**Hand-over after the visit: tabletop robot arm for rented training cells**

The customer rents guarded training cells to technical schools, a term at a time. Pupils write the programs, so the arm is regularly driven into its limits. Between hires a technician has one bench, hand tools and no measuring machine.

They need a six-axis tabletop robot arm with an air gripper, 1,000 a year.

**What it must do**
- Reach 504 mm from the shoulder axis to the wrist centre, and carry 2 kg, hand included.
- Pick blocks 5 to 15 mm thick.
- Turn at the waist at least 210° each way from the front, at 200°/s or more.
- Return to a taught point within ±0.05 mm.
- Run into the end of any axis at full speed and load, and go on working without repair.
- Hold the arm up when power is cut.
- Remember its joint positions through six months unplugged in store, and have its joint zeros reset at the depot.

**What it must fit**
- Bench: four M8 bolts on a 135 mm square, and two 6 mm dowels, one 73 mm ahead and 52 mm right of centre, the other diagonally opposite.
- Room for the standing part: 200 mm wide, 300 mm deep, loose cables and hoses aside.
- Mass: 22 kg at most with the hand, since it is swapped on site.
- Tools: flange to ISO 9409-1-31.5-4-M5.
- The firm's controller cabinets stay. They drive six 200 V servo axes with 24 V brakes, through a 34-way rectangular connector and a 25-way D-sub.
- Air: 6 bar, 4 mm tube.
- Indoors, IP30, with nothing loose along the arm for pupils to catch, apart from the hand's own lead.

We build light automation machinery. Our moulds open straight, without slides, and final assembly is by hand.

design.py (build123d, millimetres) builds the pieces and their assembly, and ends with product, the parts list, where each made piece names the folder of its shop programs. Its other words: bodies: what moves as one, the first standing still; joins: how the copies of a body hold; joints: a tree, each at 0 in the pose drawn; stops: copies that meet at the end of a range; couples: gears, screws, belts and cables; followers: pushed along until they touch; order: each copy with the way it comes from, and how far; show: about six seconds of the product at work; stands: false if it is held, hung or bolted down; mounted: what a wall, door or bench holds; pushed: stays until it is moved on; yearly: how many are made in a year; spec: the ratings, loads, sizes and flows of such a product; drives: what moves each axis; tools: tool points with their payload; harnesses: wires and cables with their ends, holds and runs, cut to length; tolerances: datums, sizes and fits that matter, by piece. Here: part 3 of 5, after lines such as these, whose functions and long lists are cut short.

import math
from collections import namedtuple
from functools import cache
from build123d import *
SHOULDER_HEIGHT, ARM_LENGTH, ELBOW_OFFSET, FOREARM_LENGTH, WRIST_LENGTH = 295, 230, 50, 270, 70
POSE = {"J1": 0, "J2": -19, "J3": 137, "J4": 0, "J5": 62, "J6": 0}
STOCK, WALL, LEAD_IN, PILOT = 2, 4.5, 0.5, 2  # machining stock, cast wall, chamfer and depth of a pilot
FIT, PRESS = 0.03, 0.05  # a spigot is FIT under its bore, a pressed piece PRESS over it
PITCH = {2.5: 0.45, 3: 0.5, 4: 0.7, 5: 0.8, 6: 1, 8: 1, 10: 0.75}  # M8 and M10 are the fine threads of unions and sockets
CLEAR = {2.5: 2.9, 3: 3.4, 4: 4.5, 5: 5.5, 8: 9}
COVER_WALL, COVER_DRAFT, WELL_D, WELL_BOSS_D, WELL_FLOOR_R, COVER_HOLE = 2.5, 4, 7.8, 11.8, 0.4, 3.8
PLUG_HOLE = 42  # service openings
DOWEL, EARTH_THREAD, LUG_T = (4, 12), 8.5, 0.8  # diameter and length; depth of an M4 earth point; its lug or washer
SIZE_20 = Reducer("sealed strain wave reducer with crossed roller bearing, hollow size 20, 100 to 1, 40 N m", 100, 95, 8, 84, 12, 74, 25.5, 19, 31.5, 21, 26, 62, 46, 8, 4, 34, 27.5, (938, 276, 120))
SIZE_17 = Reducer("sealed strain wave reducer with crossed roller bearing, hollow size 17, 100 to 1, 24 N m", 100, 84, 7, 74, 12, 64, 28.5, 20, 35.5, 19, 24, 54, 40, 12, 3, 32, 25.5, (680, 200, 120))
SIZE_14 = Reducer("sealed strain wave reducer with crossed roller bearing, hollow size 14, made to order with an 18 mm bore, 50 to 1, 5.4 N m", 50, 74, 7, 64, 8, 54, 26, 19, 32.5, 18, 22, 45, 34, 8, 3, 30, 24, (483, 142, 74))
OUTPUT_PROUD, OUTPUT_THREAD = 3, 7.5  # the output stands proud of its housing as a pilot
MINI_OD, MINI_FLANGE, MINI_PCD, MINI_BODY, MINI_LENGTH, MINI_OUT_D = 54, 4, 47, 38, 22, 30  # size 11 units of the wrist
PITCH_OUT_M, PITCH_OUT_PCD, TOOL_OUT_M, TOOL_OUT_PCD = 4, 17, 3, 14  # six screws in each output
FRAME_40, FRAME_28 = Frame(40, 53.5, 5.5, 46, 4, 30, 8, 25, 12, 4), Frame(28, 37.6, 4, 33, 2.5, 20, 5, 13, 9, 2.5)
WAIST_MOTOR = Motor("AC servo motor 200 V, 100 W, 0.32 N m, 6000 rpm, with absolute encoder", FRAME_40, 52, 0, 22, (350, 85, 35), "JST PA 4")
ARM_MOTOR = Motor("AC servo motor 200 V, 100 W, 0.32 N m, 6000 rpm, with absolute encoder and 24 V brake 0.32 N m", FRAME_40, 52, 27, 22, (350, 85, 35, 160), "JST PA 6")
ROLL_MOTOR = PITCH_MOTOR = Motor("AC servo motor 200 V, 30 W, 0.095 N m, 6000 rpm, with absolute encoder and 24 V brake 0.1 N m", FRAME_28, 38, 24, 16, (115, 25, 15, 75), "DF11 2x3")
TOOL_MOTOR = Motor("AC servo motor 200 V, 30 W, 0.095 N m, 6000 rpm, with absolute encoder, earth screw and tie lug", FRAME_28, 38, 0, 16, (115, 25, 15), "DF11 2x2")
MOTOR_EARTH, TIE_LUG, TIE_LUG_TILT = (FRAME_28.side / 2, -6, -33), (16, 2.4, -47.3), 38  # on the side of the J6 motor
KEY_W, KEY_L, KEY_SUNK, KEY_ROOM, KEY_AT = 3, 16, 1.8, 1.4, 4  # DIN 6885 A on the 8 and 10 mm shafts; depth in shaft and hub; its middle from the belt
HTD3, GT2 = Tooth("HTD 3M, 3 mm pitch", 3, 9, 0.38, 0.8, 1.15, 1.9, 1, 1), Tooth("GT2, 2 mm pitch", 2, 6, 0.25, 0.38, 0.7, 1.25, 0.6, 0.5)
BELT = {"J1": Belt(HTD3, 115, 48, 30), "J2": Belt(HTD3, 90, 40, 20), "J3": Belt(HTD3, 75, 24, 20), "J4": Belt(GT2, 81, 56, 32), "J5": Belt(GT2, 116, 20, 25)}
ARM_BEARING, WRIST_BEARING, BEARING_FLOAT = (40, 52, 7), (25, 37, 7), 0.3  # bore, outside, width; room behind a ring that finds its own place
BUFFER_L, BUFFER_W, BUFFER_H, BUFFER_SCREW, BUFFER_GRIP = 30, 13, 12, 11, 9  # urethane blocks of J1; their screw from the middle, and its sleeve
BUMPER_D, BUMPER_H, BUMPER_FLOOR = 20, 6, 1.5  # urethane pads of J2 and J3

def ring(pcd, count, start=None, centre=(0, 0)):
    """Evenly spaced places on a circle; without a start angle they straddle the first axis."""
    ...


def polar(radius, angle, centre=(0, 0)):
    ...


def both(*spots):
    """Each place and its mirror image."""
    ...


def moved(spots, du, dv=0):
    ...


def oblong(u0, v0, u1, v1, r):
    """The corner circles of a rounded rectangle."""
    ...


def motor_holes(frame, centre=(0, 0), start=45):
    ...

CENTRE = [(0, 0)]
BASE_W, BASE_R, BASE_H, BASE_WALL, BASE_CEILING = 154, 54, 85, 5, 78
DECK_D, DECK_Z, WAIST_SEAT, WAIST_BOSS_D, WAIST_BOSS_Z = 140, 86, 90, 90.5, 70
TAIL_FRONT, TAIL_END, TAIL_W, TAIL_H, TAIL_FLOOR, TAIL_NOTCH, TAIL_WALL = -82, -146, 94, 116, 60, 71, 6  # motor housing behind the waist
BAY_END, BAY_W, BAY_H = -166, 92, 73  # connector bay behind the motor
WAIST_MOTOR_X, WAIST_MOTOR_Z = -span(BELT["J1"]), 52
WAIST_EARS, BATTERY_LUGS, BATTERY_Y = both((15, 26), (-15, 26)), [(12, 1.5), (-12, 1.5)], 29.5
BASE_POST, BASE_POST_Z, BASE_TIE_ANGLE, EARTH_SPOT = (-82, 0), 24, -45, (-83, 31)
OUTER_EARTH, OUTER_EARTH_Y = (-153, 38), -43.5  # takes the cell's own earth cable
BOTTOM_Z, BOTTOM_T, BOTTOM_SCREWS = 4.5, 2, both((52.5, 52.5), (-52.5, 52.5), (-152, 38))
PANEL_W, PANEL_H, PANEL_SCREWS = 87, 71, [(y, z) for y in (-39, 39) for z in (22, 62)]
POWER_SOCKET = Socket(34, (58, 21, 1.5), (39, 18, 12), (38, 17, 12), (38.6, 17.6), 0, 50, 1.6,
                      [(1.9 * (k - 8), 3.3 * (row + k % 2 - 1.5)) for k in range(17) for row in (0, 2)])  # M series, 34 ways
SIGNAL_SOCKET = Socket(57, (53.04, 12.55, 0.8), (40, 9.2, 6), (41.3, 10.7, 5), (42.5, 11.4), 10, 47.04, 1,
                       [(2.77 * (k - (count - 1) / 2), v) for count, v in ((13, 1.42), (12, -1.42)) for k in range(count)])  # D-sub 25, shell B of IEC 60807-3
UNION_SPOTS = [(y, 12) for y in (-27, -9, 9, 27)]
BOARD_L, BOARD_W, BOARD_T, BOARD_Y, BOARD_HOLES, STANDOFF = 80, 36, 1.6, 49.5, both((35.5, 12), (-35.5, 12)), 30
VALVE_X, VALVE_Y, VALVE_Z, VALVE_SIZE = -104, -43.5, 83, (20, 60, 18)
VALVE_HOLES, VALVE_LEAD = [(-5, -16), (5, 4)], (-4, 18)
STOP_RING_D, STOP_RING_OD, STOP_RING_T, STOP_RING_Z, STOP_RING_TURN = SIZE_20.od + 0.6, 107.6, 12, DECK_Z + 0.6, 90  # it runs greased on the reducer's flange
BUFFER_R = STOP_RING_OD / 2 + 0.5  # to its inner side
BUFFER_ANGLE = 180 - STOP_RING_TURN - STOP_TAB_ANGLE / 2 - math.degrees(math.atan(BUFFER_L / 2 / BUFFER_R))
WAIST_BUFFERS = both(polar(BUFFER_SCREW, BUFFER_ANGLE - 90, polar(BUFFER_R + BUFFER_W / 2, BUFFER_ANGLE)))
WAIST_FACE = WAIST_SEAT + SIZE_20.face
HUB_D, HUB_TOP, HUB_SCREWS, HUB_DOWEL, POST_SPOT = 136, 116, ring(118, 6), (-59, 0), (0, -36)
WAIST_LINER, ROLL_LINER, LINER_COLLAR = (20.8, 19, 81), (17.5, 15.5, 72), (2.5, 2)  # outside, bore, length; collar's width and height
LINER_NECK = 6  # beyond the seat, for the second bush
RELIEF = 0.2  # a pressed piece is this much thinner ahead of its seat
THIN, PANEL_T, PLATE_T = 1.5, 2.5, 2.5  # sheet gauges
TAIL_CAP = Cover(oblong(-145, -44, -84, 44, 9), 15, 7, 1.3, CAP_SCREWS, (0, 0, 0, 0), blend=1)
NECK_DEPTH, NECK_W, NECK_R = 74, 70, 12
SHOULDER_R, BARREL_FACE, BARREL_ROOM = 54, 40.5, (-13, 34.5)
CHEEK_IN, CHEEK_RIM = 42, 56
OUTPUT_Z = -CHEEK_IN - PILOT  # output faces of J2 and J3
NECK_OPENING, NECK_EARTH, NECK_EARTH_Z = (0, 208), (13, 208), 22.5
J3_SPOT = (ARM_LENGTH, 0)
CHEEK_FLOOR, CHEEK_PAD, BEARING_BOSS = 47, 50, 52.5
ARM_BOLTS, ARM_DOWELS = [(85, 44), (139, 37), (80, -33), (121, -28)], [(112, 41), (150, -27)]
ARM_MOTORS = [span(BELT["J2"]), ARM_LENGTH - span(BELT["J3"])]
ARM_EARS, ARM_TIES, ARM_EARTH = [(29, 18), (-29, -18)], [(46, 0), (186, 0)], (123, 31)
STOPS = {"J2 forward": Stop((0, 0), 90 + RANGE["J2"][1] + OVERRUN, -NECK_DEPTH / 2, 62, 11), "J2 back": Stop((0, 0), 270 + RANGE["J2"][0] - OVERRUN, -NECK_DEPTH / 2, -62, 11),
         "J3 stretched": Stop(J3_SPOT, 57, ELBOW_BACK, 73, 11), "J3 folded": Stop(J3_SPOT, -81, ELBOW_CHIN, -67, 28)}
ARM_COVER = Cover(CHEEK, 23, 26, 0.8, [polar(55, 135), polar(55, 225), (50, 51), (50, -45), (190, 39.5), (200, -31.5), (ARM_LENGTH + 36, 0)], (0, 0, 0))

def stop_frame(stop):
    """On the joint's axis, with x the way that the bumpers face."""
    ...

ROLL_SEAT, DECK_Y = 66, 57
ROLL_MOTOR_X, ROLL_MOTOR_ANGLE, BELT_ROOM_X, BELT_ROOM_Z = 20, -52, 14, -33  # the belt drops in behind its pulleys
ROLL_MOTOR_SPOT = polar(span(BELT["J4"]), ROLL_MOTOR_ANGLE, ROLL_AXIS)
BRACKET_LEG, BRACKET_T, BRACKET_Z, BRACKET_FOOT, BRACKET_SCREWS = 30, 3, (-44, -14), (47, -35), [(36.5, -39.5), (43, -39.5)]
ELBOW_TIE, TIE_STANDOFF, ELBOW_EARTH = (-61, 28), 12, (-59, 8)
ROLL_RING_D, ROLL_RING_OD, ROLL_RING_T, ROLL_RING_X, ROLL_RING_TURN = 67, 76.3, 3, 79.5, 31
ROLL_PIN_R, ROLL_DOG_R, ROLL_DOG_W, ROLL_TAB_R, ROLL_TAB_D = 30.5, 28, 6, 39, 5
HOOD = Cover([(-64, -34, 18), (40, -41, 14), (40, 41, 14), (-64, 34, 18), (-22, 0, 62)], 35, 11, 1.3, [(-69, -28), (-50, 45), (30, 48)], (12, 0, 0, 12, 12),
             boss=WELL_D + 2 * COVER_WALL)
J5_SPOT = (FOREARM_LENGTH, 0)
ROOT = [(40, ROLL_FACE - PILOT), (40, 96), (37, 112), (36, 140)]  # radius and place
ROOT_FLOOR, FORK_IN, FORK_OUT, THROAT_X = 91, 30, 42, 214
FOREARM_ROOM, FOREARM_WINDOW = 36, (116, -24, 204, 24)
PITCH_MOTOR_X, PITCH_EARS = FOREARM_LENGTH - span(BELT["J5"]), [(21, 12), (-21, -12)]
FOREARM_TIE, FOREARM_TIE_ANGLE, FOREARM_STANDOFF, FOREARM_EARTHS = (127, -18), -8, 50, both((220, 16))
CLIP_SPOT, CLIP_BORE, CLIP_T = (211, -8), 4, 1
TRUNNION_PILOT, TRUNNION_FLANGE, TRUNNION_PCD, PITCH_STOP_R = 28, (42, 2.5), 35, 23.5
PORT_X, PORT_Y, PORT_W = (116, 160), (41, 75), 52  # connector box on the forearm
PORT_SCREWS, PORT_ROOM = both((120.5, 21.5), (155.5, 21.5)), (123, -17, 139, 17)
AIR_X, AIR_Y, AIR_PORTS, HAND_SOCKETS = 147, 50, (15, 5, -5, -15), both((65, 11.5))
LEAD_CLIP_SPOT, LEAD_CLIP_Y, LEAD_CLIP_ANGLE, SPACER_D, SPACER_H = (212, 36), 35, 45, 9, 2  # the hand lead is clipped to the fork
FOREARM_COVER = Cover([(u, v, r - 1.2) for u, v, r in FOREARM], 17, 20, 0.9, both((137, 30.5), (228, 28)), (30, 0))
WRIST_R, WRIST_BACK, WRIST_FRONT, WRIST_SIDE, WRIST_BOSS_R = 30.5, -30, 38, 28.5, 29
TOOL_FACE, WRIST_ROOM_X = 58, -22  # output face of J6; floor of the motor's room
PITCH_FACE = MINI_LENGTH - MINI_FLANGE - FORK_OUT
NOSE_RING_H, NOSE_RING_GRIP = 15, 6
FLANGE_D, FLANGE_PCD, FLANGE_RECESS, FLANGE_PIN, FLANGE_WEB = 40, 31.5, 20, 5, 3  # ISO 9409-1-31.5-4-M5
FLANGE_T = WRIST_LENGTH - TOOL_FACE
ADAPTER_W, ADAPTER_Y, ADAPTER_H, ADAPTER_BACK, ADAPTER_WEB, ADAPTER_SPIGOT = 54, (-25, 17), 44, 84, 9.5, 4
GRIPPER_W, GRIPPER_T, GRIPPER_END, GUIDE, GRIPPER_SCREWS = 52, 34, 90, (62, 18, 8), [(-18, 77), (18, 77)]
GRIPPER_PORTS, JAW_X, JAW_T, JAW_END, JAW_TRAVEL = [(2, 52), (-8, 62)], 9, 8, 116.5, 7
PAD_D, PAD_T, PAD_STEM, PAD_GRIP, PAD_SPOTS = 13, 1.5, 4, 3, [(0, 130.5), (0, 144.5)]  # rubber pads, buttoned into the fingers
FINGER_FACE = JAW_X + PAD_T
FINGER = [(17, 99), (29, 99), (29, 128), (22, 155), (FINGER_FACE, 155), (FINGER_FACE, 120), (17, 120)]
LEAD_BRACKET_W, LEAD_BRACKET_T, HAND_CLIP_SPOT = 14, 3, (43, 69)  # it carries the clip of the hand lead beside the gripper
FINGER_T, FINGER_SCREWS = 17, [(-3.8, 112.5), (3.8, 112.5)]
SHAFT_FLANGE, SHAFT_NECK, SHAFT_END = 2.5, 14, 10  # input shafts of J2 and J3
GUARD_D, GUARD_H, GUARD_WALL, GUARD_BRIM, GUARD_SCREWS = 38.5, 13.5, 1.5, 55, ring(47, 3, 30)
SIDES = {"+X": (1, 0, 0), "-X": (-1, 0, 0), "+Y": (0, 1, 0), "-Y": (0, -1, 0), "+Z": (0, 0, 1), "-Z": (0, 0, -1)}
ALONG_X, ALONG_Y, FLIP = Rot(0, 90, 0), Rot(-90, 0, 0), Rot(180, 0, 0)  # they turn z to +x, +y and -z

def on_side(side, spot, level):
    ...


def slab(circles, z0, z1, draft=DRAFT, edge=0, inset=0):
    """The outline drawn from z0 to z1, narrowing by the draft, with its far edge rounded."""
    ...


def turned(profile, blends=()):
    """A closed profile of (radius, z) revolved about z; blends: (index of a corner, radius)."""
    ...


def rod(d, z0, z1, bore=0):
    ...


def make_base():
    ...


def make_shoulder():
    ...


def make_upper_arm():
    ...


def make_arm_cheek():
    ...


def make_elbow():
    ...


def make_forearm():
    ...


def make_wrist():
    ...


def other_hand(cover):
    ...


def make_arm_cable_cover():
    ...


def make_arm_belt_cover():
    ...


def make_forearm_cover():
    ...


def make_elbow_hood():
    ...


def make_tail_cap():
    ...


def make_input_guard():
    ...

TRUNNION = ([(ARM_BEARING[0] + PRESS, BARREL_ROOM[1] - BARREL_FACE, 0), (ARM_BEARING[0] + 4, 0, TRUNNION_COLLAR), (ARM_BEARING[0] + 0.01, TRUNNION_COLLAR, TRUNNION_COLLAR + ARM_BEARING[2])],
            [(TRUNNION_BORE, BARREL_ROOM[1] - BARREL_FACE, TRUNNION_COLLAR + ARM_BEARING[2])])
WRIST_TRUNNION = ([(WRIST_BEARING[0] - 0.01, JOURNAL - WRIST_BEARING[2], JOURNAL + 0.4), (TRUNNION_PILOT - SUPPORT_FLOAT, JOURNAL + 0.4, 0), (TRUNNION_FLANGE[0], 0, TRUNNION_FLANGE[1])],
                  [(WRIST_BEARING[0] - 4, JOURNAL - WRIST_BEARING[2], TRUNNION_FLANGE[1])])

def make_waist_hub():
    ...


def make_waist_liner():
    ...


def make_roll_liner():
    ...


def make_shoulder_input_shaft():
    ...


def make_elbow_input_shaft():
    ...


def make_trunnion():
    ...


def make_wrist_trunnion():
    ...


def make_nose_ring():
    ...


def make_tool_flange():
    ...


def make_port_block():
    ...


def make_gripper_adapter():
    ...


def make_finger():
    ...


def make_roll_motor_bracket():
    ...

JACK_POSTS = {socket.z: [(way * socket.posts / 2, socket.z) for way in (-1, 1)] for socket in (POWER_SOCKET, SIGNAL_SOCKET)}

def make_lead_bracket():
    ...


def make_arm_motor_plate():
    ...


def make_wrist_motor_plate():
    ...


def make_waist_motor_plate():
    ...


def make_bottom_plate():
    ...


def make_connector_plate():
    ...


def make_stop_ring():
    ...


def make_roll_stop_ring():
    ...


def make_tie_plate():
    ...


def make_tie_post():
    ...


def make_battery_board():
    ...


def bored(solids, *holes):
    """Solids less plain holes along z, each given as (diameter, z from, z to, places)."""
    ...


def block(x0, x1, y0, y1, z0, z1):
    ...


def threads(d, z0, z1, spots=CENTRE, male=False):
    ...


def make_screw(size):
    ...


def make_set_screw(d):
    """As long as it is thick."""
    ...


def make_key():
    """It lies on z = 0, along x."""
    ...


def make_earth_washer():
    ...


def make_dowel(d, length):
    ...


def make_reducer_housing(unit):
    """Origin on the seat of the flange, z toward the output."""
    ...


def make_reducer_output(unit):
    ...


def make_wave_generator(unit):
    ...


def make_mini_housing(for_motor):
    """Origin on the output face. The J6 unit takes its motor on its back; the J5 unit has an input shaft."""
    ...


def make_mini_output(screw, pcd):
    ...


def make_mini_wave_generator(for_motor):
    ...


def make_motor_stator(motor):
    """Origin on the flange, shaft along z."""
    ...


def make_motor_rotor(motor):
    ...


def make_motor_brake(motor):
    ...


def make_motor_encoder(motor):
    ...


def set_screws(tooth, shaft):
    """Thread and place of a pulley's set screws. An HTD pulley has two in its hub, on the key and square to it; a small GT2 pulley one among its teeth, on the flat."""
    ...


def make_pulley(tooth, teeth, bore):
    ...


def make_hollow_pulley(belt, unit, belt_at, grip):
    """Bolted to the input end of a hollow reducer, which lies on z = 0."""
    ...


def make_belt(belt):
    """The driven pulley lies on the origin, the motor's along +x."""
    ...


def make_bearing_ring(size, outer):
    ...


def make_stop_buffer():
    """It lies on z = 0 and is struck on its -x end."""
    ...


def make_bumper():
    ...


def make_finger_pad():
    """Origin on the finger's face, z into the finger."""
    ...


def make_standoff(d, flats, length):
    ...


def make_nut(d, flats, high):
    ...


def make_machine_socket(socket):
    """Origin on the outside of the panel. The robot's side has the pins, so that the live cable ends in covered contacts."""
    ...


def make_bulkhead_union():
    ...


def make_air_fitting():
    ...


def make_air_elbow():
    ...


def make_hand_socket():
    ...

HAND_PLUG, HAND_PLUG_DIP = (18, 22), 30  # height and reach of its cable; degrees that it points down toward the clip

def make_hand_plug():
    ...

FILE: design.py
def make_cable_clip():
    """Origin under its screw; the cable runs along x."""
    loop = Pos(0, -CLIP_SPOT[1], CLIP_T + CLIP_BORE / 2) * ALONG_X
    with BuildPart() as clip:
        add([loop * rod(CLIP_BORE + 2 * CLIP_T, -4, 4), block(-4, 4, -4, -CLIP_SPOT[1], 0, 2 * CLIP_T)])
        add([loop * rod(CLIP_BORE, -4, 4), rod(CLEAR[3], 0, 2 * CLIP_T)], mode=Mode.SUBTRACT)
    return clip.part


LEAD_CLIP_D = 8  # diameter of the cable or bundle that it holds
LEAD_CLIP_W = 10  # width of the band
LEAD_CLIP_T = 1.2  # thickness of the band
LEAD_CLIP_BEND = 1  # inner radius of the upper leg's bend
LEAD_CLIP_HOLE = 4.4  # screw hole
LEAD_CLIP_HX = 12.0  # from the cable's axis to the screw
LEAD_CLIP_END = 17.0  # from the cable's axis to the legs' end


def make_lead_clip_band():
    r, b = LEAD_CLIP_D / 2 + LEAD_CLIP_T / 2, LEAD_CLIP_BEND + LEAD_CLIP_T / 2  # to the middle of the band: the loop, the upper leg's bend
    zl, zu = r + LEAD_CLIP_T / 2, 1.5 * LEAD_CLIP_T + 0.2
    fall = math.asin((zl - zu - b) / (r + b))
    xb = (r + b) * math.cos(fall)
    deg = math.degrees(fall)
    with BuildPart() as band:
        with BuildLine(Plane.XZ) as path:
            Line((LEAD_CLIP_END, LEAD_CLIP_T / 2), (0, LEAD_CLIP_T / 2))
            CenterArc((0, zl), r, -90, -270 - deg)
            CenterArc((xb, zu + b), b, 180 - deg, 90 + deg)
            Line((xb, zu), (LEAD_CLIP_END, zu))
        with BuildSketch(Plane(origin=(LEAD_CLIP_END, 0, LEAD_CLIP_T / 2), x_dir=(0, 1, 0), z_dir=(-1, 0, 0))):
            Rectangle(LEAD_CLIP_W, LEAD_CLIP_T)
        sweep(path=path.line)
        with Locations((LEAD_CLIP_HX, 0)):
            Cylinder(LEAD_CLIP_HOLE / 2, 10, mode=Mode.SUBTRACT)
        fillet(band.edges().filter_by(Axis.Z).group_by(Axis.X)[-1], 0.4 * LEAD_CLIP_W)  # the legs' rounded ends
    return band.part


def make_clip_spacer():
    return bored(rod(SPACER_D, -SPACER_H, 0, CLEAR[4]))


def make_end_bush(outside, bore):
    """Pushed over an end of a liner, which lies on z = 0, so that the harness rubs on a round plastic lip."""
    r = (outside - RELIEF - PRESS) / 2
    return bored(turned([(r, 3.5), (r + 1.2, 3.5), (r + 1.2, -2), (bore / 2, -2), (bore / 2, 0), (r, 0)], [(3, 1.8)]))


def liner_ends(place, liner):
    return [place * Pos(0, 0, -liner[2]), place * Pos(0, 0, LINER_NECK) * FLIP]


ARM_BUSH, WRIST_BUSH = (2, 3.5, 2, 3.4), (1, 1.2, 0.5, 2)  # wall, height of the flange, length beyond the bore, radius of the mouth


def make_trunnion_bush(trunnion, wall, flange, beyond, mouth):
    """Lines the bore of a trunnion and stands out at both ends, so that the harness bears on round plastic lips."""
    bore, low, top = trunnion[1][0]
    r = (bore + PRESS) / 2
    return bored(turned([(r, low - beyond), (r, top), (r + 2.5, top), (r + 2.5, top + flange), (r - wall, top + flange), (r - wall, low - beyond)], [(4, mouth), (5, 0.8 * wall)]))


def make_hole_plug():
    r, barb = PLUG_HOLE / 2, -WALL - 0.6
    return bored(turned([(0, 0), (r - 1.2, 0), (r - 1.2, barb - 2), (r - 0.5, barb - 2), (r + 0.4, barb), (r - 0.1, barb), (r - 0.1, 0), (r + 2, 0), (r + 1.5, 1.2), (0, 1.8)]))


CELL_D, CELL_L = 14.3, 50.3  # IEC size AA
CELL_SOCKET = (12, -5, 42)


def make_battery_holder():
    with BuildPart() as holder:
        add([slab(oblong(-8.5, -8, 8.5, 8, 2), 0, CELL_SOCKET[2], 0), slab(oblong(-15.5, -1.5, 15.5, 4.5, 2), 0, 2.5, 0), block(6, 15.5, -8, -2, CELL_SOCKET[2] - 8, CELL_SOCKET[2])])
        with Locations(CELL_SOCKET):
            Box(6, 4.7, 9.2, mode=Mode.SUBTRACT)
        add(block(-3, 3, -8, 8, 8, CELL_L), mode=Mode.SUBTRACT)  # the slit between its two jaws
    return bored(holder.part, (CELL_D, 3, CELL_L, CENTRE), (CLEAR[3], 0, 3, BATTERY_LUGS))


def make_backup_cell():
    return bored([rod(CELL_D, 0, CELL_L - 1.2), rod(5, CELL_L - 1.2, CELL_L)])


VALVE_PORTS = [(-24, 9), (-9, 9), (1, 9)]  # A, B and supply, on the rear side


def make_solenoid_valve():
    wide, high, thick = VALVE_SIZE
    with BuildPart() as valve:
        add([slab(oblong(-wide / 2, -high / 2, wide / 2, 9, 1), 0, thick, 0), slab(oblong(0.5 - wide / 2, 8, wide / 2 - 0.5, high / 2, 3), 0, thick - 1, 0, 2)])
        add([Pos(-wide / 2, y, z) * ALONG_X * rod(5, 0, 6) for y, z in VALVE_PORTS], mode=Mode.SUBTRACT)
    return bored(valve.part, (CLEAR[3], 0, thick, VALVE_HOLES))


SWITCH_X, SWITCH_Z = -21, (47, 69)


def make_gripper_body():
    front = GRIPPER_T / 2
    with BuildPart() as body:
        add(slab(oblong(-GRIPPER_W / 2, -front, GRIPPER_W / 2, front, 2), ADAPTER_H, GRIPPER_END, 0))
        add(block(-GUIDE[0] / 2, GUIDE[0] / 2, -GUIDE[1] / 2, GUIDE[1] / 2, GRIPPER_END, GRIPPER_END + GUIDE[2]))
        for x0, x1 in ((JAW_X - JAW_TRAVEL, JAW_X + 20), (-JAW_X - 20, JAW_TRAVEL - JAW_X)):  # tracks of the jaws
            add([block(x0, x1, -6.05, 6.05, GRIPPER_END + 1.95, GRIPPER_END + 6.05), block(x0, x1, -4.05, 4.05, GRIPPER_END + 6, GRIPPER_END + GUIDE[2])], mode=Mode.SUBTRACT)
        add([Pos(x, 0, z) * ALONG_Y * rod(CLEAR[5], -front, front) for x, z in GRIPPER_SCREWS] + [Pos(x, 0, z) * ALONG_Y * rod(5, front - 6, front) for x, z in GRIPPER_PORTS], mode=Mode.SUBTRACT)
        add([block(x - 2, x + 2, front - 3, front, ADAPTER_H, SWITCH_Z[1]) for x in (SWITCH_X, -SWITCH_X)], mode=Mode.SUBTRACT)
    return body.part


def make_gripper_jaw():
    top = GRIPPER_END + GUIDE[2] + 0.5
    with BuildPart() as jaw:
        add([block(JAW_X, JAW_X + 20, -6, 6, GRIPPER_END + 2, GRIPPER_END + 6), block(JAW_X, JAW_X + 20, -4, 4, GRIPPER_END + 6, FINGER[0][1]), block(JAW_X, JAW_X + JAW_T, -7, 7, top, JAW_END)])
        add([Pos(0, y, z) * ALONG_X * rod(3, JAW_X, JAW_X + JAW_T) for y, z in FINGER_SCREWS], mode=Mode.SUBTRACT)
    return jaw.part


def make_grip_sensor():
    return bored(block(SWITCH_X - 2, SWITCH_X + 2, GRIPPER_T / 2 - 3, GRIPPER_T / 2 + 5, *SWITCH_Z))


# ================================================================ where everything stands
BASE = Rot(0, 0, -90)
WAIST = BASE * Rot(0, 0, POSE["J1"])
SHOULDER = WAIST * Rot(90, 0, 0)
BARREL = SHOULDER * Pos(0, SHOULDER_HEIGHT)
ARM = BARREL * Rot(0, 0, 90 - POSE["J2"])
ELBOW = ARM * Pos(*J3_SPOT) * Rot(0, 0, -POSE["J3"])
FORE = ELBOW * Pos(0, ELBOW_OFFSET) * Rot(POSE["J4"], 0, 0)
WRIST = FORE * Pos(*J5_SPOT) * Rot(0, 0, -POSE["J5"])
TOOL = WRIST * Pos(WRIST_LENGTH, 0) * ALONG_X * Rot(0, 0, POSE["J6"])
HALF_TURN = Rot(0, 0, 180)
JAWS = [TOOL, TOOL * HALF_TURN]

UNIT = {"J1": SIZE_20, "J2": SIZE_20, "J3": SIZE_17, "J4": SIZE_14}
REDUCER_AT = {"J1": BASE * Pos(0, 0, WAIST_SEAT), "J2": BARREL * Pos(0, 0, OUTPUT_Z + SIZE_20.face) * FLIP, "J3": ELBOW * Pos(0, 0, OUTPUT_Z + SIZE_17.face) * FLIP,
              "J4": ELBOW * Pos(ROLL_SEAT, ELBOW_OFFSET) * ALONG_X, "J5": FORE * Pos(*J5_SPOT, PITCH_FACE), "J6": WRIST * Pos(TOOL_FACE, 0) * ALONG_X * HALF_TURN}
OUTPUT_AT = {"J1": WAIST * Pos(0, 0, WAIST_SEAT), "J2": ARM * Pos(0, 0, OUTPUT_Z + SIZE_20.face) * FLIP, "J3": ARM * Pos(*J3_SPOT, OUTPUT_Z + SIZE_17.face) * FLIP,
             "J4": FORE * Pos(ROLL_SEAT, 0) * ALONG_X, "J5": WRIST * Pos(0, 0, PITCH_FACE), "J6": TOOL * Pos(0, 0, -FLANGE_T)}
MOTOR = {"J1": WAIST_MOTOR, "J2": ARM_MOTOR, "J3": ARM_MOTOR, "J4": ROLL_MOTOR, "J5": PITCH_MOTOR, "J6": TOOL_MOTOR}
MOTOR_AT = {"J1": BASE * Pos(WAIST_MOTOR_X, 0, WAIST_MOTOR_Z) * FLIP, "J2": ARM * Pos(ARM_MOTORS[0], 0, -CHEEK_PAD) * FLIP, "J3": ARM * Pos(ARM_MOTORS[1], 0, -CHEEK_PAD) * FLIP * HALF_TURN,
            "J4": ELBOW * Pos(ROLL_MOTOR_X, *ROLL_MOTOR_SPOT) * ALONG_X * HALF_TURN, "J5": FORE * Pos(PITCH_MOTOR_X, 0, -FORK_OUT) * FLIP * HALF_TURN, "J6": REDUCER_AT["J6"] * Pos(0, 0, -MINI_LENGTH)}
PLATE_AT = {axis: MOTOR_AT[axis] * Pos(0, 0, MOTOR[axis].frame.plate) * FLIP for axis in BELT}
DRIVER_AT = {axis: MOTOR_AT[axis] * Pos(0, 0, MOTOR[axis].frame.belt_at) for axis in BELT}
INPUT_END = {axis: (OUTPUT_AT if axis in ("J2", "J3") else REDUCER_AT)[axis] * Pos(0, 0, -unit.tail) * FLIP for axis, unit in UNIT.items()}
BELT_AT = {"J1": BASE * Pos(0, 0, WAIST_MOTOR_Z - FRAME_40.belt_at) * HALF_TURN, "J2": ARM * Pos(0, 0, -CHEEK_PAD - FRAME_40.belt_at) * FLIP,
           "J3": ARM * Pos(*J3_SPOT, -CHEEK_PAD - FRAME_40.belt_at) * FLIP * HALF_TURN,
           "J4": ELBOW * Pos(ROLL_MOTOR_X + FRAME_28.belt_at, ELBOW_OFFSET) * ALONG_X * Rot(0, 0, 90 + ROLL_MOTOR_ANGLE), "J5": FORE * Pos(*J5_SPOT, -FORK_OUT - FRAME_28.belt_at) * HALF_TURN}
DRIVEN_AT = {"J2": BELT_AT["J2"], "J3": BELT_AT["J3"] * HALF_TURN, "J5": BELT_AT["J5"] * HALF_TURN}
WAIST_PULLEY = (WAIST_SEAT - SIZE_20.tail - WAIST_MOTOR_Z + FRAME_40.belt_at, 10.5)  # belt and screw heads, from the input end
ROLL_PULLEY = (ROLL_SEAT - SIZE_14.tail - ROLL_MOTOR_X - FRAME_28.belt_at, 6.5)
GUARD_AT = {axis: REDUCER_AT[axis] * Pos(0, 0, -UNIT[axis].depth) * FLIP * HALF_TURN for axis in ("J2", "J3")}
PULLEYS = {**{f"{axis} rotor": (DRIVER_AT[axis], BELT[axis].tooth, MOTOR[axis].frame.shaft) for axis in BELT},
           **{f"{axis} input": (DRIVEN_AT[axis], BELT[axis].tooth, FRAME_28.shaft if axis == "J5" else SHAFT_END) for axis in DRIVEN_AT}}
SET_SCREWS = [(body, d, place * spot) for body, (place, tooth, shaft) in PULLEYS.items() for d, spot in set_screws(tooth, shaft)]
KEY_PLACES = {body: place * Pos(shaft / 2 - KEY_SUNK, 0, KEY_AT) * ALONG_X for body, (place, tooth, shaft) in PULLEYS.items() if tooth is HTD3}

PANEL = BASE * Plane((BAY_END, 0, 0), x_dir=SIDES["-Y"], z_dir=SIDES["-X"]).location
BOARD = BASE * Pos(0, BOARD_Y, BASE_CEILING - STANDOFF) * FLIP
BATTERY = BASE * Pos(WAIST_MOTOR_X, BATTERY_Y, TAIL_FLOOR)
VALVE = BASE * Pos(VALVE_X, VALVE_Y, VALVE_Z) * Rot(90, 0, 0)
TIE_AT = [BASE * Pos(*BASE_POST, BASE_POST_Z) * Rot(0, 0, BASE_TIE_ANGLE) * FLIP, ARM * Pos(*ARM_TIES[0], CHEEK_RIM), ARM * Pos(*ARM_TIES[1], CHEEK_RIM) * HALF_TURN,
          ELBOW * Pos(on_side("+Y", ELBOW_TIE, DECK_Y + TIE_STANDOFF)) * ALONG_Y, FORE * Pos(*FOREARM_TIE, FOREARM_STANDOFF - FOREARM_ROOM) * Rot(0, 0, FOREARM_TIE_ANGLE)]
CLIP = FORE * Pos(*CLIP_SPOT, FORK_OUT)
LEAD_BRACKET = TOOL * Pos(0, GRIPPER_T / 2 + LEAD_BRACKET_T) * Rot(90, 0, 0)
LEAD_CLIP_EYE = (0, LEAD_CLIP_HX, LEAD_CLIP_T + LEAD_CLIP_D / 2)  # from under a clip's screw; the lead runs along x
LEAD_CLIPS = [FORE * Pos(on_side("+Y", LEAD_CLIP_SPOT, LEAD_CLIP_Y + SPACER_H)) * ALONG_Y * Rot(0, 0, 180 - LEAD_CLIP_ANGLE), LEAD_BRACKET * Pos(*HAND_CLIP_SPOT) * FLIP]
POST = WAIST * Pos(*POST_SPOT, HUB_TOP) * Rot(0, 0, 90)
WAIST_LINER_AT, ROLL_LINER_AT = WAIST * Pos(0, 0, HUB_TOP), FORE * Pos(ROOT_FLOOR, 0) * ALONG_X
COVER_AT = {"Arm cable cover": ARM * Pos(0, 0, CHEEK_RIM), "Arm belt cover": ARM * Pos(0, 0, -CHEEK_RIM) * FLIP, "Forearm cable cover": FORE * Pos(0, 0, FORK_OUT),
            "Forearm belt cover": FORE * Pos(0, 0, -FORK_OUT) * FLIP, "Elbow hood": ELBOW * Pos(0, DECK_Y) * ALONG_Y, "Tail cap": BASE * Pos(0, 0, TAIL_H)}


def places(frame, side, spots, level):
    """Places on one side of a piece, with z pointing out of it."""
    return [frame * Plane(on_side(side, spot, level), z_dir=SIDES[side]).location for spot in spots]


INNER_FITTINGS = places(FORE, "-Y", [(AIR_X, z) for z in AIR_PORTS], PORT_Y[0])
OUTER_FITTINGS = places(FORE, "+X", [(AIR_Y, z) for z in AIR_PORTS], PORT_X[1])
VALVE_FITTINGS = places(VALVE, "-X", VALVE_PORTS, -VALVE_SIZE[0] / 2)
UNIONS, MACHINE_SOCKETS = places(PANEL, "+Z", UNION_SPOTS[::-1], PANEL_T), [PANEL * Pos(0, socket.z, PANEL_T) for socket in (POWER_SOCKET, SIGNAL_SOCKET)]
HAND_SOCKET_AT = [FORE * Pos(PORT_X[1], *spot) * ALONG_X * Rot(0, 0, 180 + HAND_PLUG_DIP) for spot in HAND_SOCKETS]
AIR_ELBOWS = [TOOL * Pos(x, GRIPPER_T / 2, z) * ALONG_Y for x, z in GRIPPER_PORTS]
BUFFERS = [BASE * Rot(0, 0, side * BUFFER_ANGLE) * Pos(BUFFER_R + BUFFER_W / 2, 0, DECK_Z) * Rot(0, 0, -side * 90) for side in (1, -1)]
BUMPERS = [place for stop in STOPS.values() for place in places(ARM * stop_frame(stop), "+X", both((stop.lever, stop.spread)), stop.face - BUMPER_H)]
EARTHS = {  # each link's earth point: body, copy, frame, side, place, level, and the way that its wire leaves
    "earth": ("base", "Base-1", BASE, "-Z", EARTH_SPOT, WAIST_MOTOR_Z, "+X"),
    "neck earth": ("shoulder", "Shoulder-1", SHOULDER, "-Z", NECK_EARTH, NECK_EARTH_Z, "+Y"),
    "arm earth": ("upper arm", "Arm cheek-1", ARM, "+Z", ARM_EARTH, CHEEK_RIM, "-X"),
    "elbow earth": ("elbow", "Elbow-1", ELBOW, "+Y", ELBOW_EARTH, DECK_Y, "+X"),
    "forearm earth": ("forearm", "Forearm-1", FORE, "+Z", FOREARM_EARTHS[0], FORK_OUT, "-X"),
    "wrist bond": ("forearm", "Forearm-1", FORE, "+Z", FOREARM_EARTHS[1], FORK_OUT, "-X")}

# Covers and guards take flanged screws with a dry locking patch, which spares the ABS. All other screws and set screws get medium thread lock.
CAP, BUTTON, FLANGED = "ISO4762 M", "ISO7380 M", "ISO7380-2 M"
SCREWS = {  # what they hold: size, body, places
    "J1 reducer": (CAP + "3x16", "base", places(REDUCER_AT["J1"], "+Z", ring(SIZE_20.pcd, SIZE_20.screws), SIZE_20.flange)),
    "J2 reducer": (CAP + "3x16", "shoulder", places(REDUCER_AT["J2"], "+Z", ring(SIZE_20.pcd, SIZE_20.screws), SIZE_20.flange)),
    "J3 reducer": (CAP + "3x12", "elbow", places(REDUCER_AT["J3"], "+Z", ring(SIZE_17.pcd, SIZE_17.screws), SIZE_17.flange)),
    "J4 reducer": (CAP + "3x12", "elbow", places(REDUCER_AT["J4"], "+Z", ring(SIZE_14.pcd, SIZE_14.screws), SIZE_14.flange)),
    "J5 reducer": (CAP + "3x10", "forearm", places(REDUCER_AT["J5"], "-Z", ring(MINI_PCD, 6), -MINI_LENGTH)),
    "J6 reducer": (CAP + "3x16", "wrist", places(REDUCER_AT["J6"], "+Z", ring(MINI_PCD, 6), MINI_FLANGE + NOSE_RING_GRIP - MINI_LENGTH)),
    "J1 output": (CAP + "4x12", "shoulder", places(WAIST, "+Z", ring(SIZE_20.out_pcd, SIZE_20.out_n), HUB_TOP)),
    "J2 output": (CAP + "4x12", "upper arm", places(ARM, "-Z", ring(SIZE_20.out_pcd, SIZE_20.out_n), -CHEEK_PAD)),
    "J3 output": (CAP + "3x12", "upper arm", places(ARM, "-Z", ring(SIZE_17.out_pcd, SIZE_17.out_n, centre=J3_SPOT), -CHEEK_PAD)),
    "J4 output": (CAP + "3x12", "forearm", places(FORE, "+X", ring(SIZE_14.out_pcd, SIZE_14.out_n), ROOT_FLOOR)),
    "J5 output": (CAP + "4x10", "wrist", places(WRIST, "+Z", ring(PITCH_OUT_PCD, 6), PITCH_FACE + WALL)),
    "J6 output": (CAP + "3x8", "flange", places(OUTPUT_AT["J6"], "+Z", ring(TOOL_OUT_PCD, 6), FLANGE_WEB)),
    "J1 input": (CAP + "3x16", "J1 input", places(INPUT_END["J1"], "+Z", ring(SIZE_20.in_pcd, 6), WAIST_PULLEY[1])),
    "J2 input": (BUTTON + "3x8", "J2 input", places(INPUT_END["J2"], "+Z", ring(SIZE_20.in_pcd, 6), SHAFT_FLANGE)),
    "J3 input": (BUTTON + "3x8", "J3 input", places(INPUT_END["J3"], "+Z", ring(SIZE_17.in_pcd, 6), SHAFT_FLANGE)),
    "J4 input": (CAP + "3x12", "J4 input", places(INPUT_END["J4"], "+Z", ring(SIZE_14.in_pcd, 6), ROLL_PULLEY[1])),
    "J2 guard": (FLANGED + "3x8", "shoulder", places(GUARD_AT["J2"], "+Z", GUARD_SCREWS, GUARD_WALL)),
    "J3 guard": (FLANGED + "3x8", "elbow", places(GUARD_AT["J3"], "+Z", GUARD_SCREWS, GUARD_WALL)),
    **{f"{axis} motor": (CAP + ("4x10" if motor.frame is FRAME_40 else "2.5x8"), body, places(MOTOR_AT[axis], "-Z", motor_holes(motor.frame), -motor.frame.flange))
       for (axis, motor), body in zip(MOTOR.items(), ("base", "upper arm", "upper arm", "elbow", "forearm", "wrist"))},
    "J1 plate": (BUTTON + "4x10", "base", places(PLATE_AT["J1"], "-Z", WAIST_EARS, 0)),
    "J2 plate": (BUTTON + "4x10", "upper arm", places(PLATE_AT["J2"], "-Z", ARM_EARS, 0)),
    "J3 plate": (BUTTON + "4x10", "upper arm", places(PLATE_AT["J3"], "-Z", ARM_EARS, 0)),
    "J4 plate": (CAP + "3x8", "elbow", places(ELBOW, "+Y", BRACKET_SCREWS, DECK_Y + BRACKET_T)),
    "J5 plate": (CAP + "3x8", "forearm", places(PLATE_AT["J5"], "-Z", PITCH_EARS, 0)),
    "shoulder": (CAP + "5x16", "shoulder", places(WAIST, "-Z", HUB_SCREWS, WAIST_FACE - PILOT)),
    "cheek": (CAP + "5x16", "upper arm", places(ARM, "+Z", ARM_BOLTS, CHEEK_FLOOR + 1)),
    "wrist trunnion": (BUTTON + "3x8", "forearm", places(FORE, "+Z", ring(TRUNNION_PCD, 4, centre=J5_SPOT), FORK_OUT + TRUNNION_FLANGE[1])),
    "port block": (CAP + "3x30", "forearm", places(FORE, "+Y", PORT_SCREWS, PORT_Y[1] - 10)),
    **{f"tie {k}": (BUTTON + "4x8", body, [place * Pos(0, 0, THIN)]) for k, (place, body) in enumerate(zip(TIE_AT, ("base", "upper arm", "upper arm", "elbow", "forearm")), 1)},
    "tie post": (CAP + "4x10", "shoulder", [POST * Pos(0, 0, PLATE_T)]),
    "cable clip": (BUTTON + "3x8", "forearm", [CLIP * Pos(0, 0, 2 * CLIP_T)]),
    **{name: (BUTTON + "4x8", body, [place * Pos(0, 0, LUG_T) for place in places(frame, side, [spot], level)]) for name, (body, _, frame, side, spot, level, _) in EARTHS.items()},
    "outer earth": (BUTTON + "4x10", "base", places(BASE, "-Y", [OUTER_EARTH], OUTER_EARTH_Y - LUG_T)),
    "wrist earth": (BUTTON + "3x6", "wrist", [MOTOR_AT["J6"] * Pos(MOTOR_EARTH) * ALONG_X * Pos(0, 0, LUG_T)]),
    "buffers": (CAP + "3x16", "base", places(BASE, "+Z", WAIST_BUFFERS, DECK_Z + BUFFER_GRIP)),
    "bumpers": (BUTTON + "3x8", "upper arm", [place * Pos(0, 0, BUMPER_FLOOR) for place in BUMPERS]),
    "board": (BUTTON + "3x8", "base", places(BOARD, "+Z", BOARD_HOLES, BOARD_T)),
    "battery": (CAP + "3x8", "base", places(BATTERY, "+Z", BATTERY_LUGS, 2.5)),
    "valve": (CAP + "3x22", "base", places(VALVE, "+Z", VALVE_HOLES, VALVE_SIZE[2])),
    "connector plate": (BUTTON + "3x8", "base", places(PANEL, "+Z", PANEL_SCREWS, PANEL_T)),
    "bottom plate": (BUTTON + "3x8", "base", places(BASE, "-Z", BOTTOM_SCREWS, BOTTOM_Z - BOTTOM_T)),
    **{name: (FLANGED + "3x8", body, places(COVER_AT[name], "+Z", cover.screws, COVER_WALL)) for name, body, cover in (
        ("Arm cable cover", "upper arm", ARM_COVER), ("Arm belt cover", "upper arm", other_hand(ARM_COVER)), ("Forearm cable cover", "forearm", FOREARM_COVER),
        ("Forearm belt cover", "forearm", FOREARM_COVER), ("Elbow hood", "elbow", other_hand(HOOD)), ("Tail cap", "base", TAIL_CAP))},
    "adapter": (CAP + "5x16", "flange", places(TOOL, "+Z", ring(FLANGE_PCD, 4), ADAPTER_WEB)),
    "gripper": (CAP + "5x45", "flange", places(TOOL, "+Y", GRIPPER_SCREWS, GRIPPER_T / 2 + LEAD_BRACKET_T)),
    **{f"lead clip {k}": (BUTTON + size, body, [place * Pos(0, 0, 2 * LEAD_CLIP_T + 0.2)]) for k, (place, size, body) in enumerate(zip(LEAD_CLIPS, ("4x10", "4x8"), ("forearm", "flange")), 1)},
    **{f"finger {k}": (CAP + "3x12", f"jaw {k}", places(jaw, "+X", FINGER_SCREWS, FINGER[1][0] - 6)) for k, jaw in enumerate(JAWS, 1)}}


def screws(size):
    return [place * make_screw(size) for kind, _, spots in SCREWS.values() if kind == size for place in spots]


# ================================================================ circuits
# The encoders of J5 and J6 share one cable and one RS-485 line, which keeps the trunk slim in the bores of J1 and J4.
BUS = {"J1": "J1", "J2": "J2", "J3": "J3", "J4": "J4", "J5": "WRIST", "J6": "WRIST"}
ENCODER_NETS = {bus: ["+5V", "GND", "VBAT", f"{bus}_SDP", f"{bus}_SDN", "SCREEN"] for bus in BUS.values()}
HAND_NETS = [["+24V", "HC2", "HAND_COM", "HC1"], ["+24V", "HC4", "HAND_COM", "HC3"]]  # pins 1 to 4 of the M8 sockets, IEC 61076-2-104
HAND_LINES = ["HC2", "HC1", "HC4", "HC3", "+24V", "HAND_COM"]
BOARD_PINS = {"J1": ["+5V_IN", "GND", *[net for nets in ENCODER_NETS.values() for net in nets[3:5]], *HAND_LINES, "VALVE", "BAT_SENSE", "SCREEN", "SCREEN"],
              "J2": [net for nets in list(ENCODER_NETS.values())[1:] for net in nets] + HAND_LINES,
              "J3": ENCODER_NETS["J1"], "J4": ["CELL", "GND"], "J5": ["+24V", "VALVE"]}

if __name__ == "__main__":
    assembly = Compound(children=[
        BASE * make_base(),  # Base-1
        SHOULDER * make_shoulder(),  # Shoulder-1
        ARM * make_upper_arm(),  # Upper arm-1
        ARM * make_arm_cheek(),  # Arm cheek-1
        ELBOW * make_elbow(),  # Elbow-1
        FORE * make_forearm(),  # Forearm-1
        WRIST * make_wrist(),  # Wrist-1
        COVER_AT["Arm cable cover"] * make_arm_cable_cover(),  # Arm cable cover-1
        COVER_AT["Arm belt cover"] * make_arm_belt_cover(),  # Arm belt cover-1
        *[COVER_AT[f"Forearm {side} cover"] * make_forearm_cover() for side in ("cable", "belt")],  # Forearm cover
        COVER_AT["Elbow hood"] * make_elbow_hood(),  # Elbow hood-1
        COVER_AT["Tail cap"] * make_tail_cap(),  # Tail cap-1
        BASE * Pos(0, 0, BOTTOM_Z - BOTTOM_T) * make_bottom_plate(),  # Bottom plate-1
        PANEL * make_connector_plate(),  # Connector plate-1
        BASE * Pos(0, 0, STOP_RING_Z + 0.1) * make_stop_ring(),  # Stop ring-1
        ELBOW * Pos(ROLL_RING_X + 0.2, ELBOW_OFFSET) * ALONG_X * make_roll_stop_ring(),  # Roll stop ring-1
        WAIST * make_waist_hub(),  # Waist hub-1
        WAIST_LINER_AT * make_waist_liner(),  # Waist liner-1
        ROLL_LINER_AT * make_roll_liner(),  # Roll liner-1
        OUTPUT_AT["J2"] * make_shoulder_input_shaft(),  # Shoulder input shaft-1
        OUTPUT_AT["J3"] * make_elbow_input_shaft(),  # Elbow input shaft-1
        *[place * make_input_guard() for place in GUARD_AT.values()],  # Input guard
        *[barrel * Pos(0, 0, BARREL_FACE) * make_trunnion() for barrel in (BARREL, ELBOW)],  # Trunnion
        FORE * Pos(*J5_SPOT, FORK_OUT) * make_wrist_trunnion(),  # Wrist trunnion-1
        REDUCER_AT["J6"] * Pos(0, 0, MINI_FLANGE - MINI_LENGTH) * make_nose_ring(),  # Nose ring-1
        OUTPUT_AT["J6"] * make_tool_flange(),  # Tool flange-1
        PLATE_AT["J1"] * make_waist_motor_plate(),  # Waist motor plate-1
        *[PLATE_AT[axis] * make_arm_motor_plate() for axis in ("J2", "J3")],  # Arm motor plate
        ELBOW * make_roll_motor_bracket(),  # Roll motor bracket-1
        PLATE_AT["J5"] * make_wrist_motor_plate(),  # Wrist motor plate-1
        *[place * make_tie_plate() for place in TIE_AT],  # Tie plate
        POST * make_tie_post(),  # Tie post-1
        FORE * make_port_block(),  # Port block-1
        BOARD * make_battery_board(),  # Battery board-1
        TOOL * make_gripper_adapter(),  # Gripper adapter-1
        LEAD_BRACKET * make_lead_bracket(),  # Lead bracket-1
        *[jaw * make_finger() for jaw in JAWS],  # Finger
        *[REDUCER_AT[axis] * make_reducer_housing(SIZE_20) for axis in ("J1", "J2")],  # Reducer 20 housing
        *[OUTPUT_AT[axis] * make_reducer_output(SIZE_20) for axis in ("J1", "J2")],  # Reducer 20 output
        *[OUTPUT_AT[axis] * make_wave_generator(SIZE_20) for axis in ("J1", "J2")],  # Reducer 20 wave generator
        REDUCER_AT["J3"] * make_reducer_housing(SIZE_17),  # Reducer 17 housing-1
        OUTPUT_AT["J3"] * make_reducer_output(SIZE_17),  # Reducer 17 output-1
        OUTPUT_AT["J3"] * make_wave_generator(SIZE_17),  # Reducer 17 wave generator-1
        REDUCER_AT["J4"] * make_reducer_housing(SIZE_14),  # Reducer 14 housing-1
        OUTPUT_AT["J4"] * make_reducer_output(SIZE_14),  # Reducer 14 output-1
        REDUCER_AT["J4"] * make_wave_generator(SIZE_14),  # Reducer 14 wave generator-1
        REDUCER_AT["J5"] * make_mini_housing(False),  # Pitch reducer housing-1
        OUTPUT_AT["J5"] * make_mini_output(PITCH_OUT_M, PITCH_OUT_PCD),  # Pitch reducer output-1
        REDUCER_AT["J5"] * make_mini_wave_generator(False),  # Pitch reducer wave generator-1
        REDUCER_AT["J6"] * make_mini_housing(True),  # Tool reducer housing-1
        OUTPUT_AT["J6"] * make_mini_output(TOOL_OUT_M, TOOL_OUT_PCD),  # Tool reducer output-1
        REDUCER_AT["J6"] * make_mini_wave_generator(True),  # Tool reducer wave generator-1
        MOTOR_AT["J1"] * make_motor_stator(WAIST_MOTOR),  # Waist motor stator-1
        MOTOR_AT["J1"] * make_motor_rotor(WAIST_MOTOR),  # Waist motor rotor-1
        MOTOR_AT["J1"] * make_motor_encoder(WAIST_MOTOR),  # Waist motor encoder-1
        *[MOTOR_AT[axis] * make_motor_stator(ARM_MOTOR) for axis in ("J2", "J3")],  # Arm motor stator
        *[MOTOR_AT[axis] * make_motor_rotor(ARM_MOTOR) for axis in ("J2", "J3")],  # Arm motor rotor
        *[MOTOR_AT[axis] * make_motor_brake(ARM_MOTOR) for axis in ("J2", "J3")],  # Arm motor brake
        *[MOTOR_AT[axis] * make_motor_encoder(ARM_MOTOR) for axis in ("J2", "J3")],  # Arm motor encoder
        MOTOR_AT["J4"] * make_motor_stator(ROLL_MOTOR),  # Roll motor stator-1
        MOTOR_AT["J4"] * make_motor_rotor(ROLL_MOTOR),  # Roll motor rotor-1
        MOTOR_AT["J4"] * make_motor_brake(ROLL_MOTOR),  # Roll motor brake-1
        MOTOR_AT["J4"] * make_motor_encoder(ROLL_MOTOR),  # Roll motor encoder-1
        MOTOR_AT["J5"] * make_motor_stator(PITCH_MOTOR),  # Pitch motor stator-1
        MOTOR_AT["J5"] * make_motor_rotor(PITCH_MOTOR),  # Pitch motor rotor-1
        MOTOR_AT["J5"] * make_motor_brake(PITCH_MOTOR),  # Pitch motor brake-1
        MOTOR_AT["J5"] * make_motor_encoder(PITCH_MOTOR),  # Pitch motor encoder-1
        MOTOR_AT["J6"] * make_motor_stator(TOOL_MOTOR),  # Tool motor stator-1
        MOTOR_AT["J6"] * make_motor_rotor(TOOL_MOTOR),  # Tool motor rotor-1
        MOTOR_AT["J6"] * make_motor_encoder(TOOL_MOTOR),  # Tool motor encoder-1
        INPUT_END["J1"] * make_hollow_pulley(BELT["J1"], SIZE_20, *WAIST_PULLEY),  # J1 pulley-1
        DRIVEN_AT["J2"] * make_pulley(HTD3, BELT["J2"].driven, SHAFT_END),  # J2 pulley-1
        DRIVEN_AT["J3"] * make_pulley(HTD3, BELT["J3"].driven, SHAFT_END),  # J3 pulley-1
        INPUT_END["J4"] * make_hollow_pulley(BELT["J4"], SIZE_14, *ROLL_PULLEY),  # J4 pulley-1
        DRIVEN_AT["J5"] * make_pulley(GT2, BELT["J5"].driven, FRAME_28.shaft),  # J5 pulley-1
        DRIVER_AT["J1"] * make_pulley(HTD3, BELT["J1"].driver, FRAME_40.shaft),  # Waist motor pulley-1
        *[DRIVER_AT[axis] * make_pulley(HTD3, BELT[axis].driver, FRAME_40.shaft) for axis in ("J2", "J3")],  # Arm motor pulley
        DRIVER_AT["J4"] * make_pulley(GT2, BELT["J4"].driver, FRAME_28.shaft),  # Roll motor pulley-1
        DRIVER_AT["J5"] * make_pulley(GT2, BELT["J5"].driver, FRAME_28.shaft),  # Pitch motor pulley-1
        BELT_AT["J1"] * make_belt(BELT["J1"]),  # J1 belt-1
        BELT_AT["J2"] * make_belt(BELT["J2"]),  # J2 belt-1
        BELT_AT["J3"] * make_belt(BELT["J3"]),  # J3 belt-1
        BELT_AT["J4"] * make_belt(BELT["J4"]),  # J4 belt-1
        BELT_AT["J5"] * make_belt(BELT["J5"]),  # J5 belt-1
        *[barrel * Pos(0, 0, CHEEK_IN) * make_bearing_ring(ARM_BEARING, False) for barrel in (BARREL, ELBOW)],  # Arm bearing inner ring
        *[barrel * Pos(0, 0, CHEEK_IN) * make_bearing_ring(ARM_BEARING, True) for barrel in (BARREL, ELBOW)],  # Arm bearing outer ring
        WRIST * Pos(0, 0, WRIST_SIDE - WRIST_BEARING[2]) * make_bearing_ring(WRIST_BEARING, False),  # Wrist bearing inner ring-1
        WRIST * Pos(0, 0, WRIST_SIDE - WRIST_BEARING[2]) * make_bearing_ring(WRIST_BEARING, True),  # Wrist bearing outer ring-1
        *[place * make_stop_buffer() for place in BUFFERS],  # Stop buffer
        *[place * make_bumper() for place in BUMPERS],  # Bumper
        *[ARM * Pos(*spot, CHEEK_IN - 7) * make_dowel(*DOWEL) for spot in ARM_DOWELS],  # Arm dowel
        WAIST * Pos(*HUB_DOWEL, HUB_TOP - 7) * make_dowel(*DOWEL),  # Hub dowel-1
        FORE * Pos(ROOT[0][1] - 5, ROLL_PIN_R) * ALONG_X * make_dowel(*DOWEL),  # Roll stop pin-1
        FORE * Pos(*polar(PITCH_STOP_R, 0, J5_SPOT), FORK_OUT - 16) * make_dowel(4, 16),  # Wrist stop pin-1
        TOOL * Pos(FLANGE_PCD / 2, 0, -5.5) * make_dowel(FLANGE_PIN, 12),  # Flange pin-1
        *[place * make_standoff(3, 5.5, STANDOFF) for place in places(BASE, "-Z", moved(BOARD_HOLES, 0, BOARD_Y), BASE_CEILING)],  # Board standoff
        places(ELBOW, "+Y", [ELBOW_TIE], DECK_Y)[0] * make_standoff(4, 7, TIE_STANDOFF),  # Tie standoff-1
        FORE * Pos(*FOREARM_TIE, -FOREARM_ROOM) * make_standoff(4, 7, FOREARM_STANDOFF),  # Forearm standoff-1
        *[place * make_end_bush(*WAIST_LINER[:2]) for place in liner_ends(WAIST_LINER_AT, WAIST_LINER)],  # Waist cable bush
        *[place * make_end_bush(*ROLL_LINER[:2]) for place in liner_ends(ROLL_LINER_AT, ROLL_LINER)],  # Roll cable bush

        *[barrel * Pos(0, 0, BARREL_FACE) * make_trunnion_bush(TRUNNION, *ARM_BUSH) for barrel in (BARREL, ELBOW)],  # Arm cable bush
        FORE * Pos(*J5_SPOT, FORK_OUT) * make_trunnion_bush(WRIST_TRUNNION, *WRIST_BUSH),  # Wrist cable bush-1
        CLIP * make_cable_clip(),  # Cable clip-1
        *[place * Pos(0, LEAD_CLIP_HX) * Rot(0, 0, -90) * make_lead_clip_band() for place in LEAD_CLIPS],  # Lead clip
        LEAD_CLIPS[0] * make_clip_spacer(),  # Clip spacer-1
        BATTERY * make_battery_holder(),  # Battery holder-1
        BATTERY * Pos(0, 0, 3) * make_backup_cell(),  # Backup cell-1
        MACHINE_SOCKETS[0] * make_machine_socket(POWER_SOCKET),  # Power socket-1
        MACHINE_SOCKETS[1] * make_machine_socket(SIGNAL_SOCKET),  # Signal socket-1
        *[place * make_standoff(3, 5, 5) for socket in (POWER_SOCKET, SIGNAL_SOCKET) for place in places(PANEL, "+Z", JACK_POSTS[socket.z], PANEL_T + socket.flange[2])],  # Jack post
        places(BASE, "-Y", [OUTER_EARTH], OUTER_EARTH_Y)[0] * make_earth_washer(),  # Earth washer-1
        *[place * make_bulkhead_union() for place in UNIONS],  # Bulkhead union
        *[place * Pos(0, 0, -PANEL_T - 3) * make_nut(8, 10, 3) for place in UNIONS],  # Union nut
        VALVE * make_solenoid_valve(),  # Solenoid valve-1
        *[place * make_air_fitting() for place in INNER_FITTINGS + OUTER_FITTINGS + VALVE_FITTINGS],  # Air fitting
        *[place * make_hand_socket() for place in HAND_SOCKET_AT],  # Hand socket
        HAND_SOCKET_AT[0] * make_hand_plug(),  # Hand plug-1
        FORE * Pos(THROAT_X, 0) * ALONG_X * make_hole_plug(),  # Throat plug-1
        SHOULDER * Pos(*NECK_OPENING, -NECK_W / 2) * FLIP * make_hole_plug(),  # Neck plug-1
        TOOL * make_gripper_body(),  # Gripper body-1
        *[jaw * make_gripper_jaw() for jaw in JAWS],  # Gripper jaw
        *[place * make_finger_pad() for jaw in JAWS for place in places(jaw, "+X", PAD_SPOTS, FINGER_FACE)],  # Finger pad
        TOOL * make_grip_sensor(),  # Grip sensor-1
        *[place * make_air_elbow() for place in AIR_ELBOWS],  # Air elbow
        *[place * make_key() for place in KEY_PLACES.values()],  # Key
        *[place * make_set_screw(3) for _, d, place in SET_SCREWS if d == 3],  # Set screw
        *[place * make_set_screw(4) for _, d, place in SET_SCREWS if d == 4],  # Hub set screw
        *screws(CAP + "2.5x8"),  # Cap screw M2.5x8
        *screws(CAP + "3x8"),  # Cap screw M3x8
        *screws(CAP + "3x10"),  # Cap screw M3x10
        *screws(CAP + "3x12"),  # Cap screw M3x12
        *screws(CAP + "3x16"),  # Cap screw M3x16
        *screws(CAP + "3x22"),  # Cap screw M3x22
        *screws(CAP + "3x30"),  # Cap screw M3x30
        *screws(CAP + "4x10"),  # Cap screw M4x10
        *screws(CAP + "4x12"),  # Cap screw M4x12
        *screws(CAP + "5x16"),  # Cap screw M5x16
        *screws(CAP + "5x45"),  # Cap screw M5x45
        *screws(BUTTON + "3x6"),  # Button screw M3x6
        *screws(BUTTON + "3x8"),  # Button screw M3x8
        *screws(BUTTON + "4x8"),  # Button screw M4x8
        *screws(BUTTON + "4x10"),  # Button screw M4x10
        *screws(FLANGED + "3x8"),  # Flanged screw M3x8
    ])


# ================================================================ the product
def at(frame, x=0, y=0, z=0):
    return [round(v, 4) for v in (frame * Pos(x, y, z)).position]


def shift(frame, x, y, z):
    return [round(v, 6) for v in (frame * Pos(x, y, z)).position - frame.position]


def way(frame, side="+Z"):
    return shift(frame, *SIDES[side])


def copies(name, *numbers):
    return [f"{name}-{k}" for k in numbers]


def screw_name(size):
    return size.replace(CAP, "Cap screw M").replace(BUTTON, "Button screw M").replace(FLANGED, "Flanged screw M")


def screw_copies(what):
    size, _, spots = SCREWS[what]
    before = sum(len(other[2]) for other in list(SCREWS.values())[:list(SCREWS).index(what)] if other[0] == size)
    return copies(screw_name(size), *range(before + 1, before + len(spots) + 1))


REDUCER_NAME = {"J1": ("Reducer 20", 1), "J2": ("Reducer 20", 2), "J3": ("Reducer 17", 1), "J4": ("Reducer 14", 1), "J5": ("Pitch reducer", 1), "J6": ("Tool reducer", 1)}
MOTOR_NAME = {"J1": ("Waist motor", 1), "J2": ("Arm motor", 1), "J3": ("Arm motor", 2), "J4": ("Roll motor", 1), "J5": ("Pitch motor", 1), "J6": ("Tool motor", 1)}
MOUNT = {"J1": "Waist motor plate-1", "J2": "Arm motor plate-1", "J3": "Arm motor plate-2", "J4": "Roll motor bracket-1", "J5": "Wrist motor plate-1"}


def gear(axis, part):
    return "{} {part}-{}".format(*REDUCER_NAME[axis], part=part)


def servo(axis, part):
    return "{} {part}-{}".format(*MOTOR_NAME[axis], part=part)


def servo_case(axis):
    return [servo(axis, part) for part in ("stator", "encoder", "brake")[:3 if MOTOR[axis].brake else 2]]


def set_screw_copies(body):
    """The set screws of the pulley on a body, with their places."""
    return {f"{name}-{k}": place for size, name in ((3, "Set screw"), (4, "Hub set screw"))
            for k, (carrier, _, place) in enumerate([screw for screw in SET_SCREWS if screw[1] == size], 1) if carrier == body}


def key_copy(body):
    return f"Key-{list(KEY_PLACES).index(body) + 1}"


def made(material, finish, *names):
    return {name: {"folder": name.lower().replace(" ", "_"), "material": material, "finish": finish} for name in names}


def bought(name, material, finish, grams, tapped=(), **more):
    return {"bought": name, "material": material, "finish": finish, "grams": grams, **({"threads": tapped} if tapped else {}), **more}


def reducer_pieces(name, unit):
    return {f"{name} housing": bought(unit.name, "alloy steel", "grey steel", unit.grams[0], threads(3, -unit.depth, OUTPUT_THREAD - unit.depth, GUARD_SCREWS)),
            f"{name} output": bought(unit.name, "bearing steel", "bright steel", unit.grams[1], threads(unit.out_m, unit.face, unit.face - OUTPUT_THREAD, ring(unit.out_pcd, unit.out_n))),
            f"{name} wave generator": bought(unit.name, "alloy steel", "bright steel", unit.grams[2], threads(3, -unit.tail, OUTPUT_THREAD - unit.tail, ring(unit.in_pcd, 6)))}


def mini_pieces(name, rating, screw, pcd, tapped=()):
    sold = f"sealed strain wave reducer with crossed roller bearing, size 11, {rating}"
    return {f"{name} housing": bought(sold, "alloy steel", "grey steel", 105, tapped), f"{name} wave generator": bought(sold, "bearing steel", "bright steel", 25),
            f"{name} output": bought(sold, "bearing steel", "bright steel", 40, threads(screw, 0, -6.8, ring(pcd, 6)))}


def thread_along(d, place, z0, z1):
    return {"male": False, "d": d, "pitch": PITCH[d], "from": at(place, z=z0), "to": at(place, z=z1)}
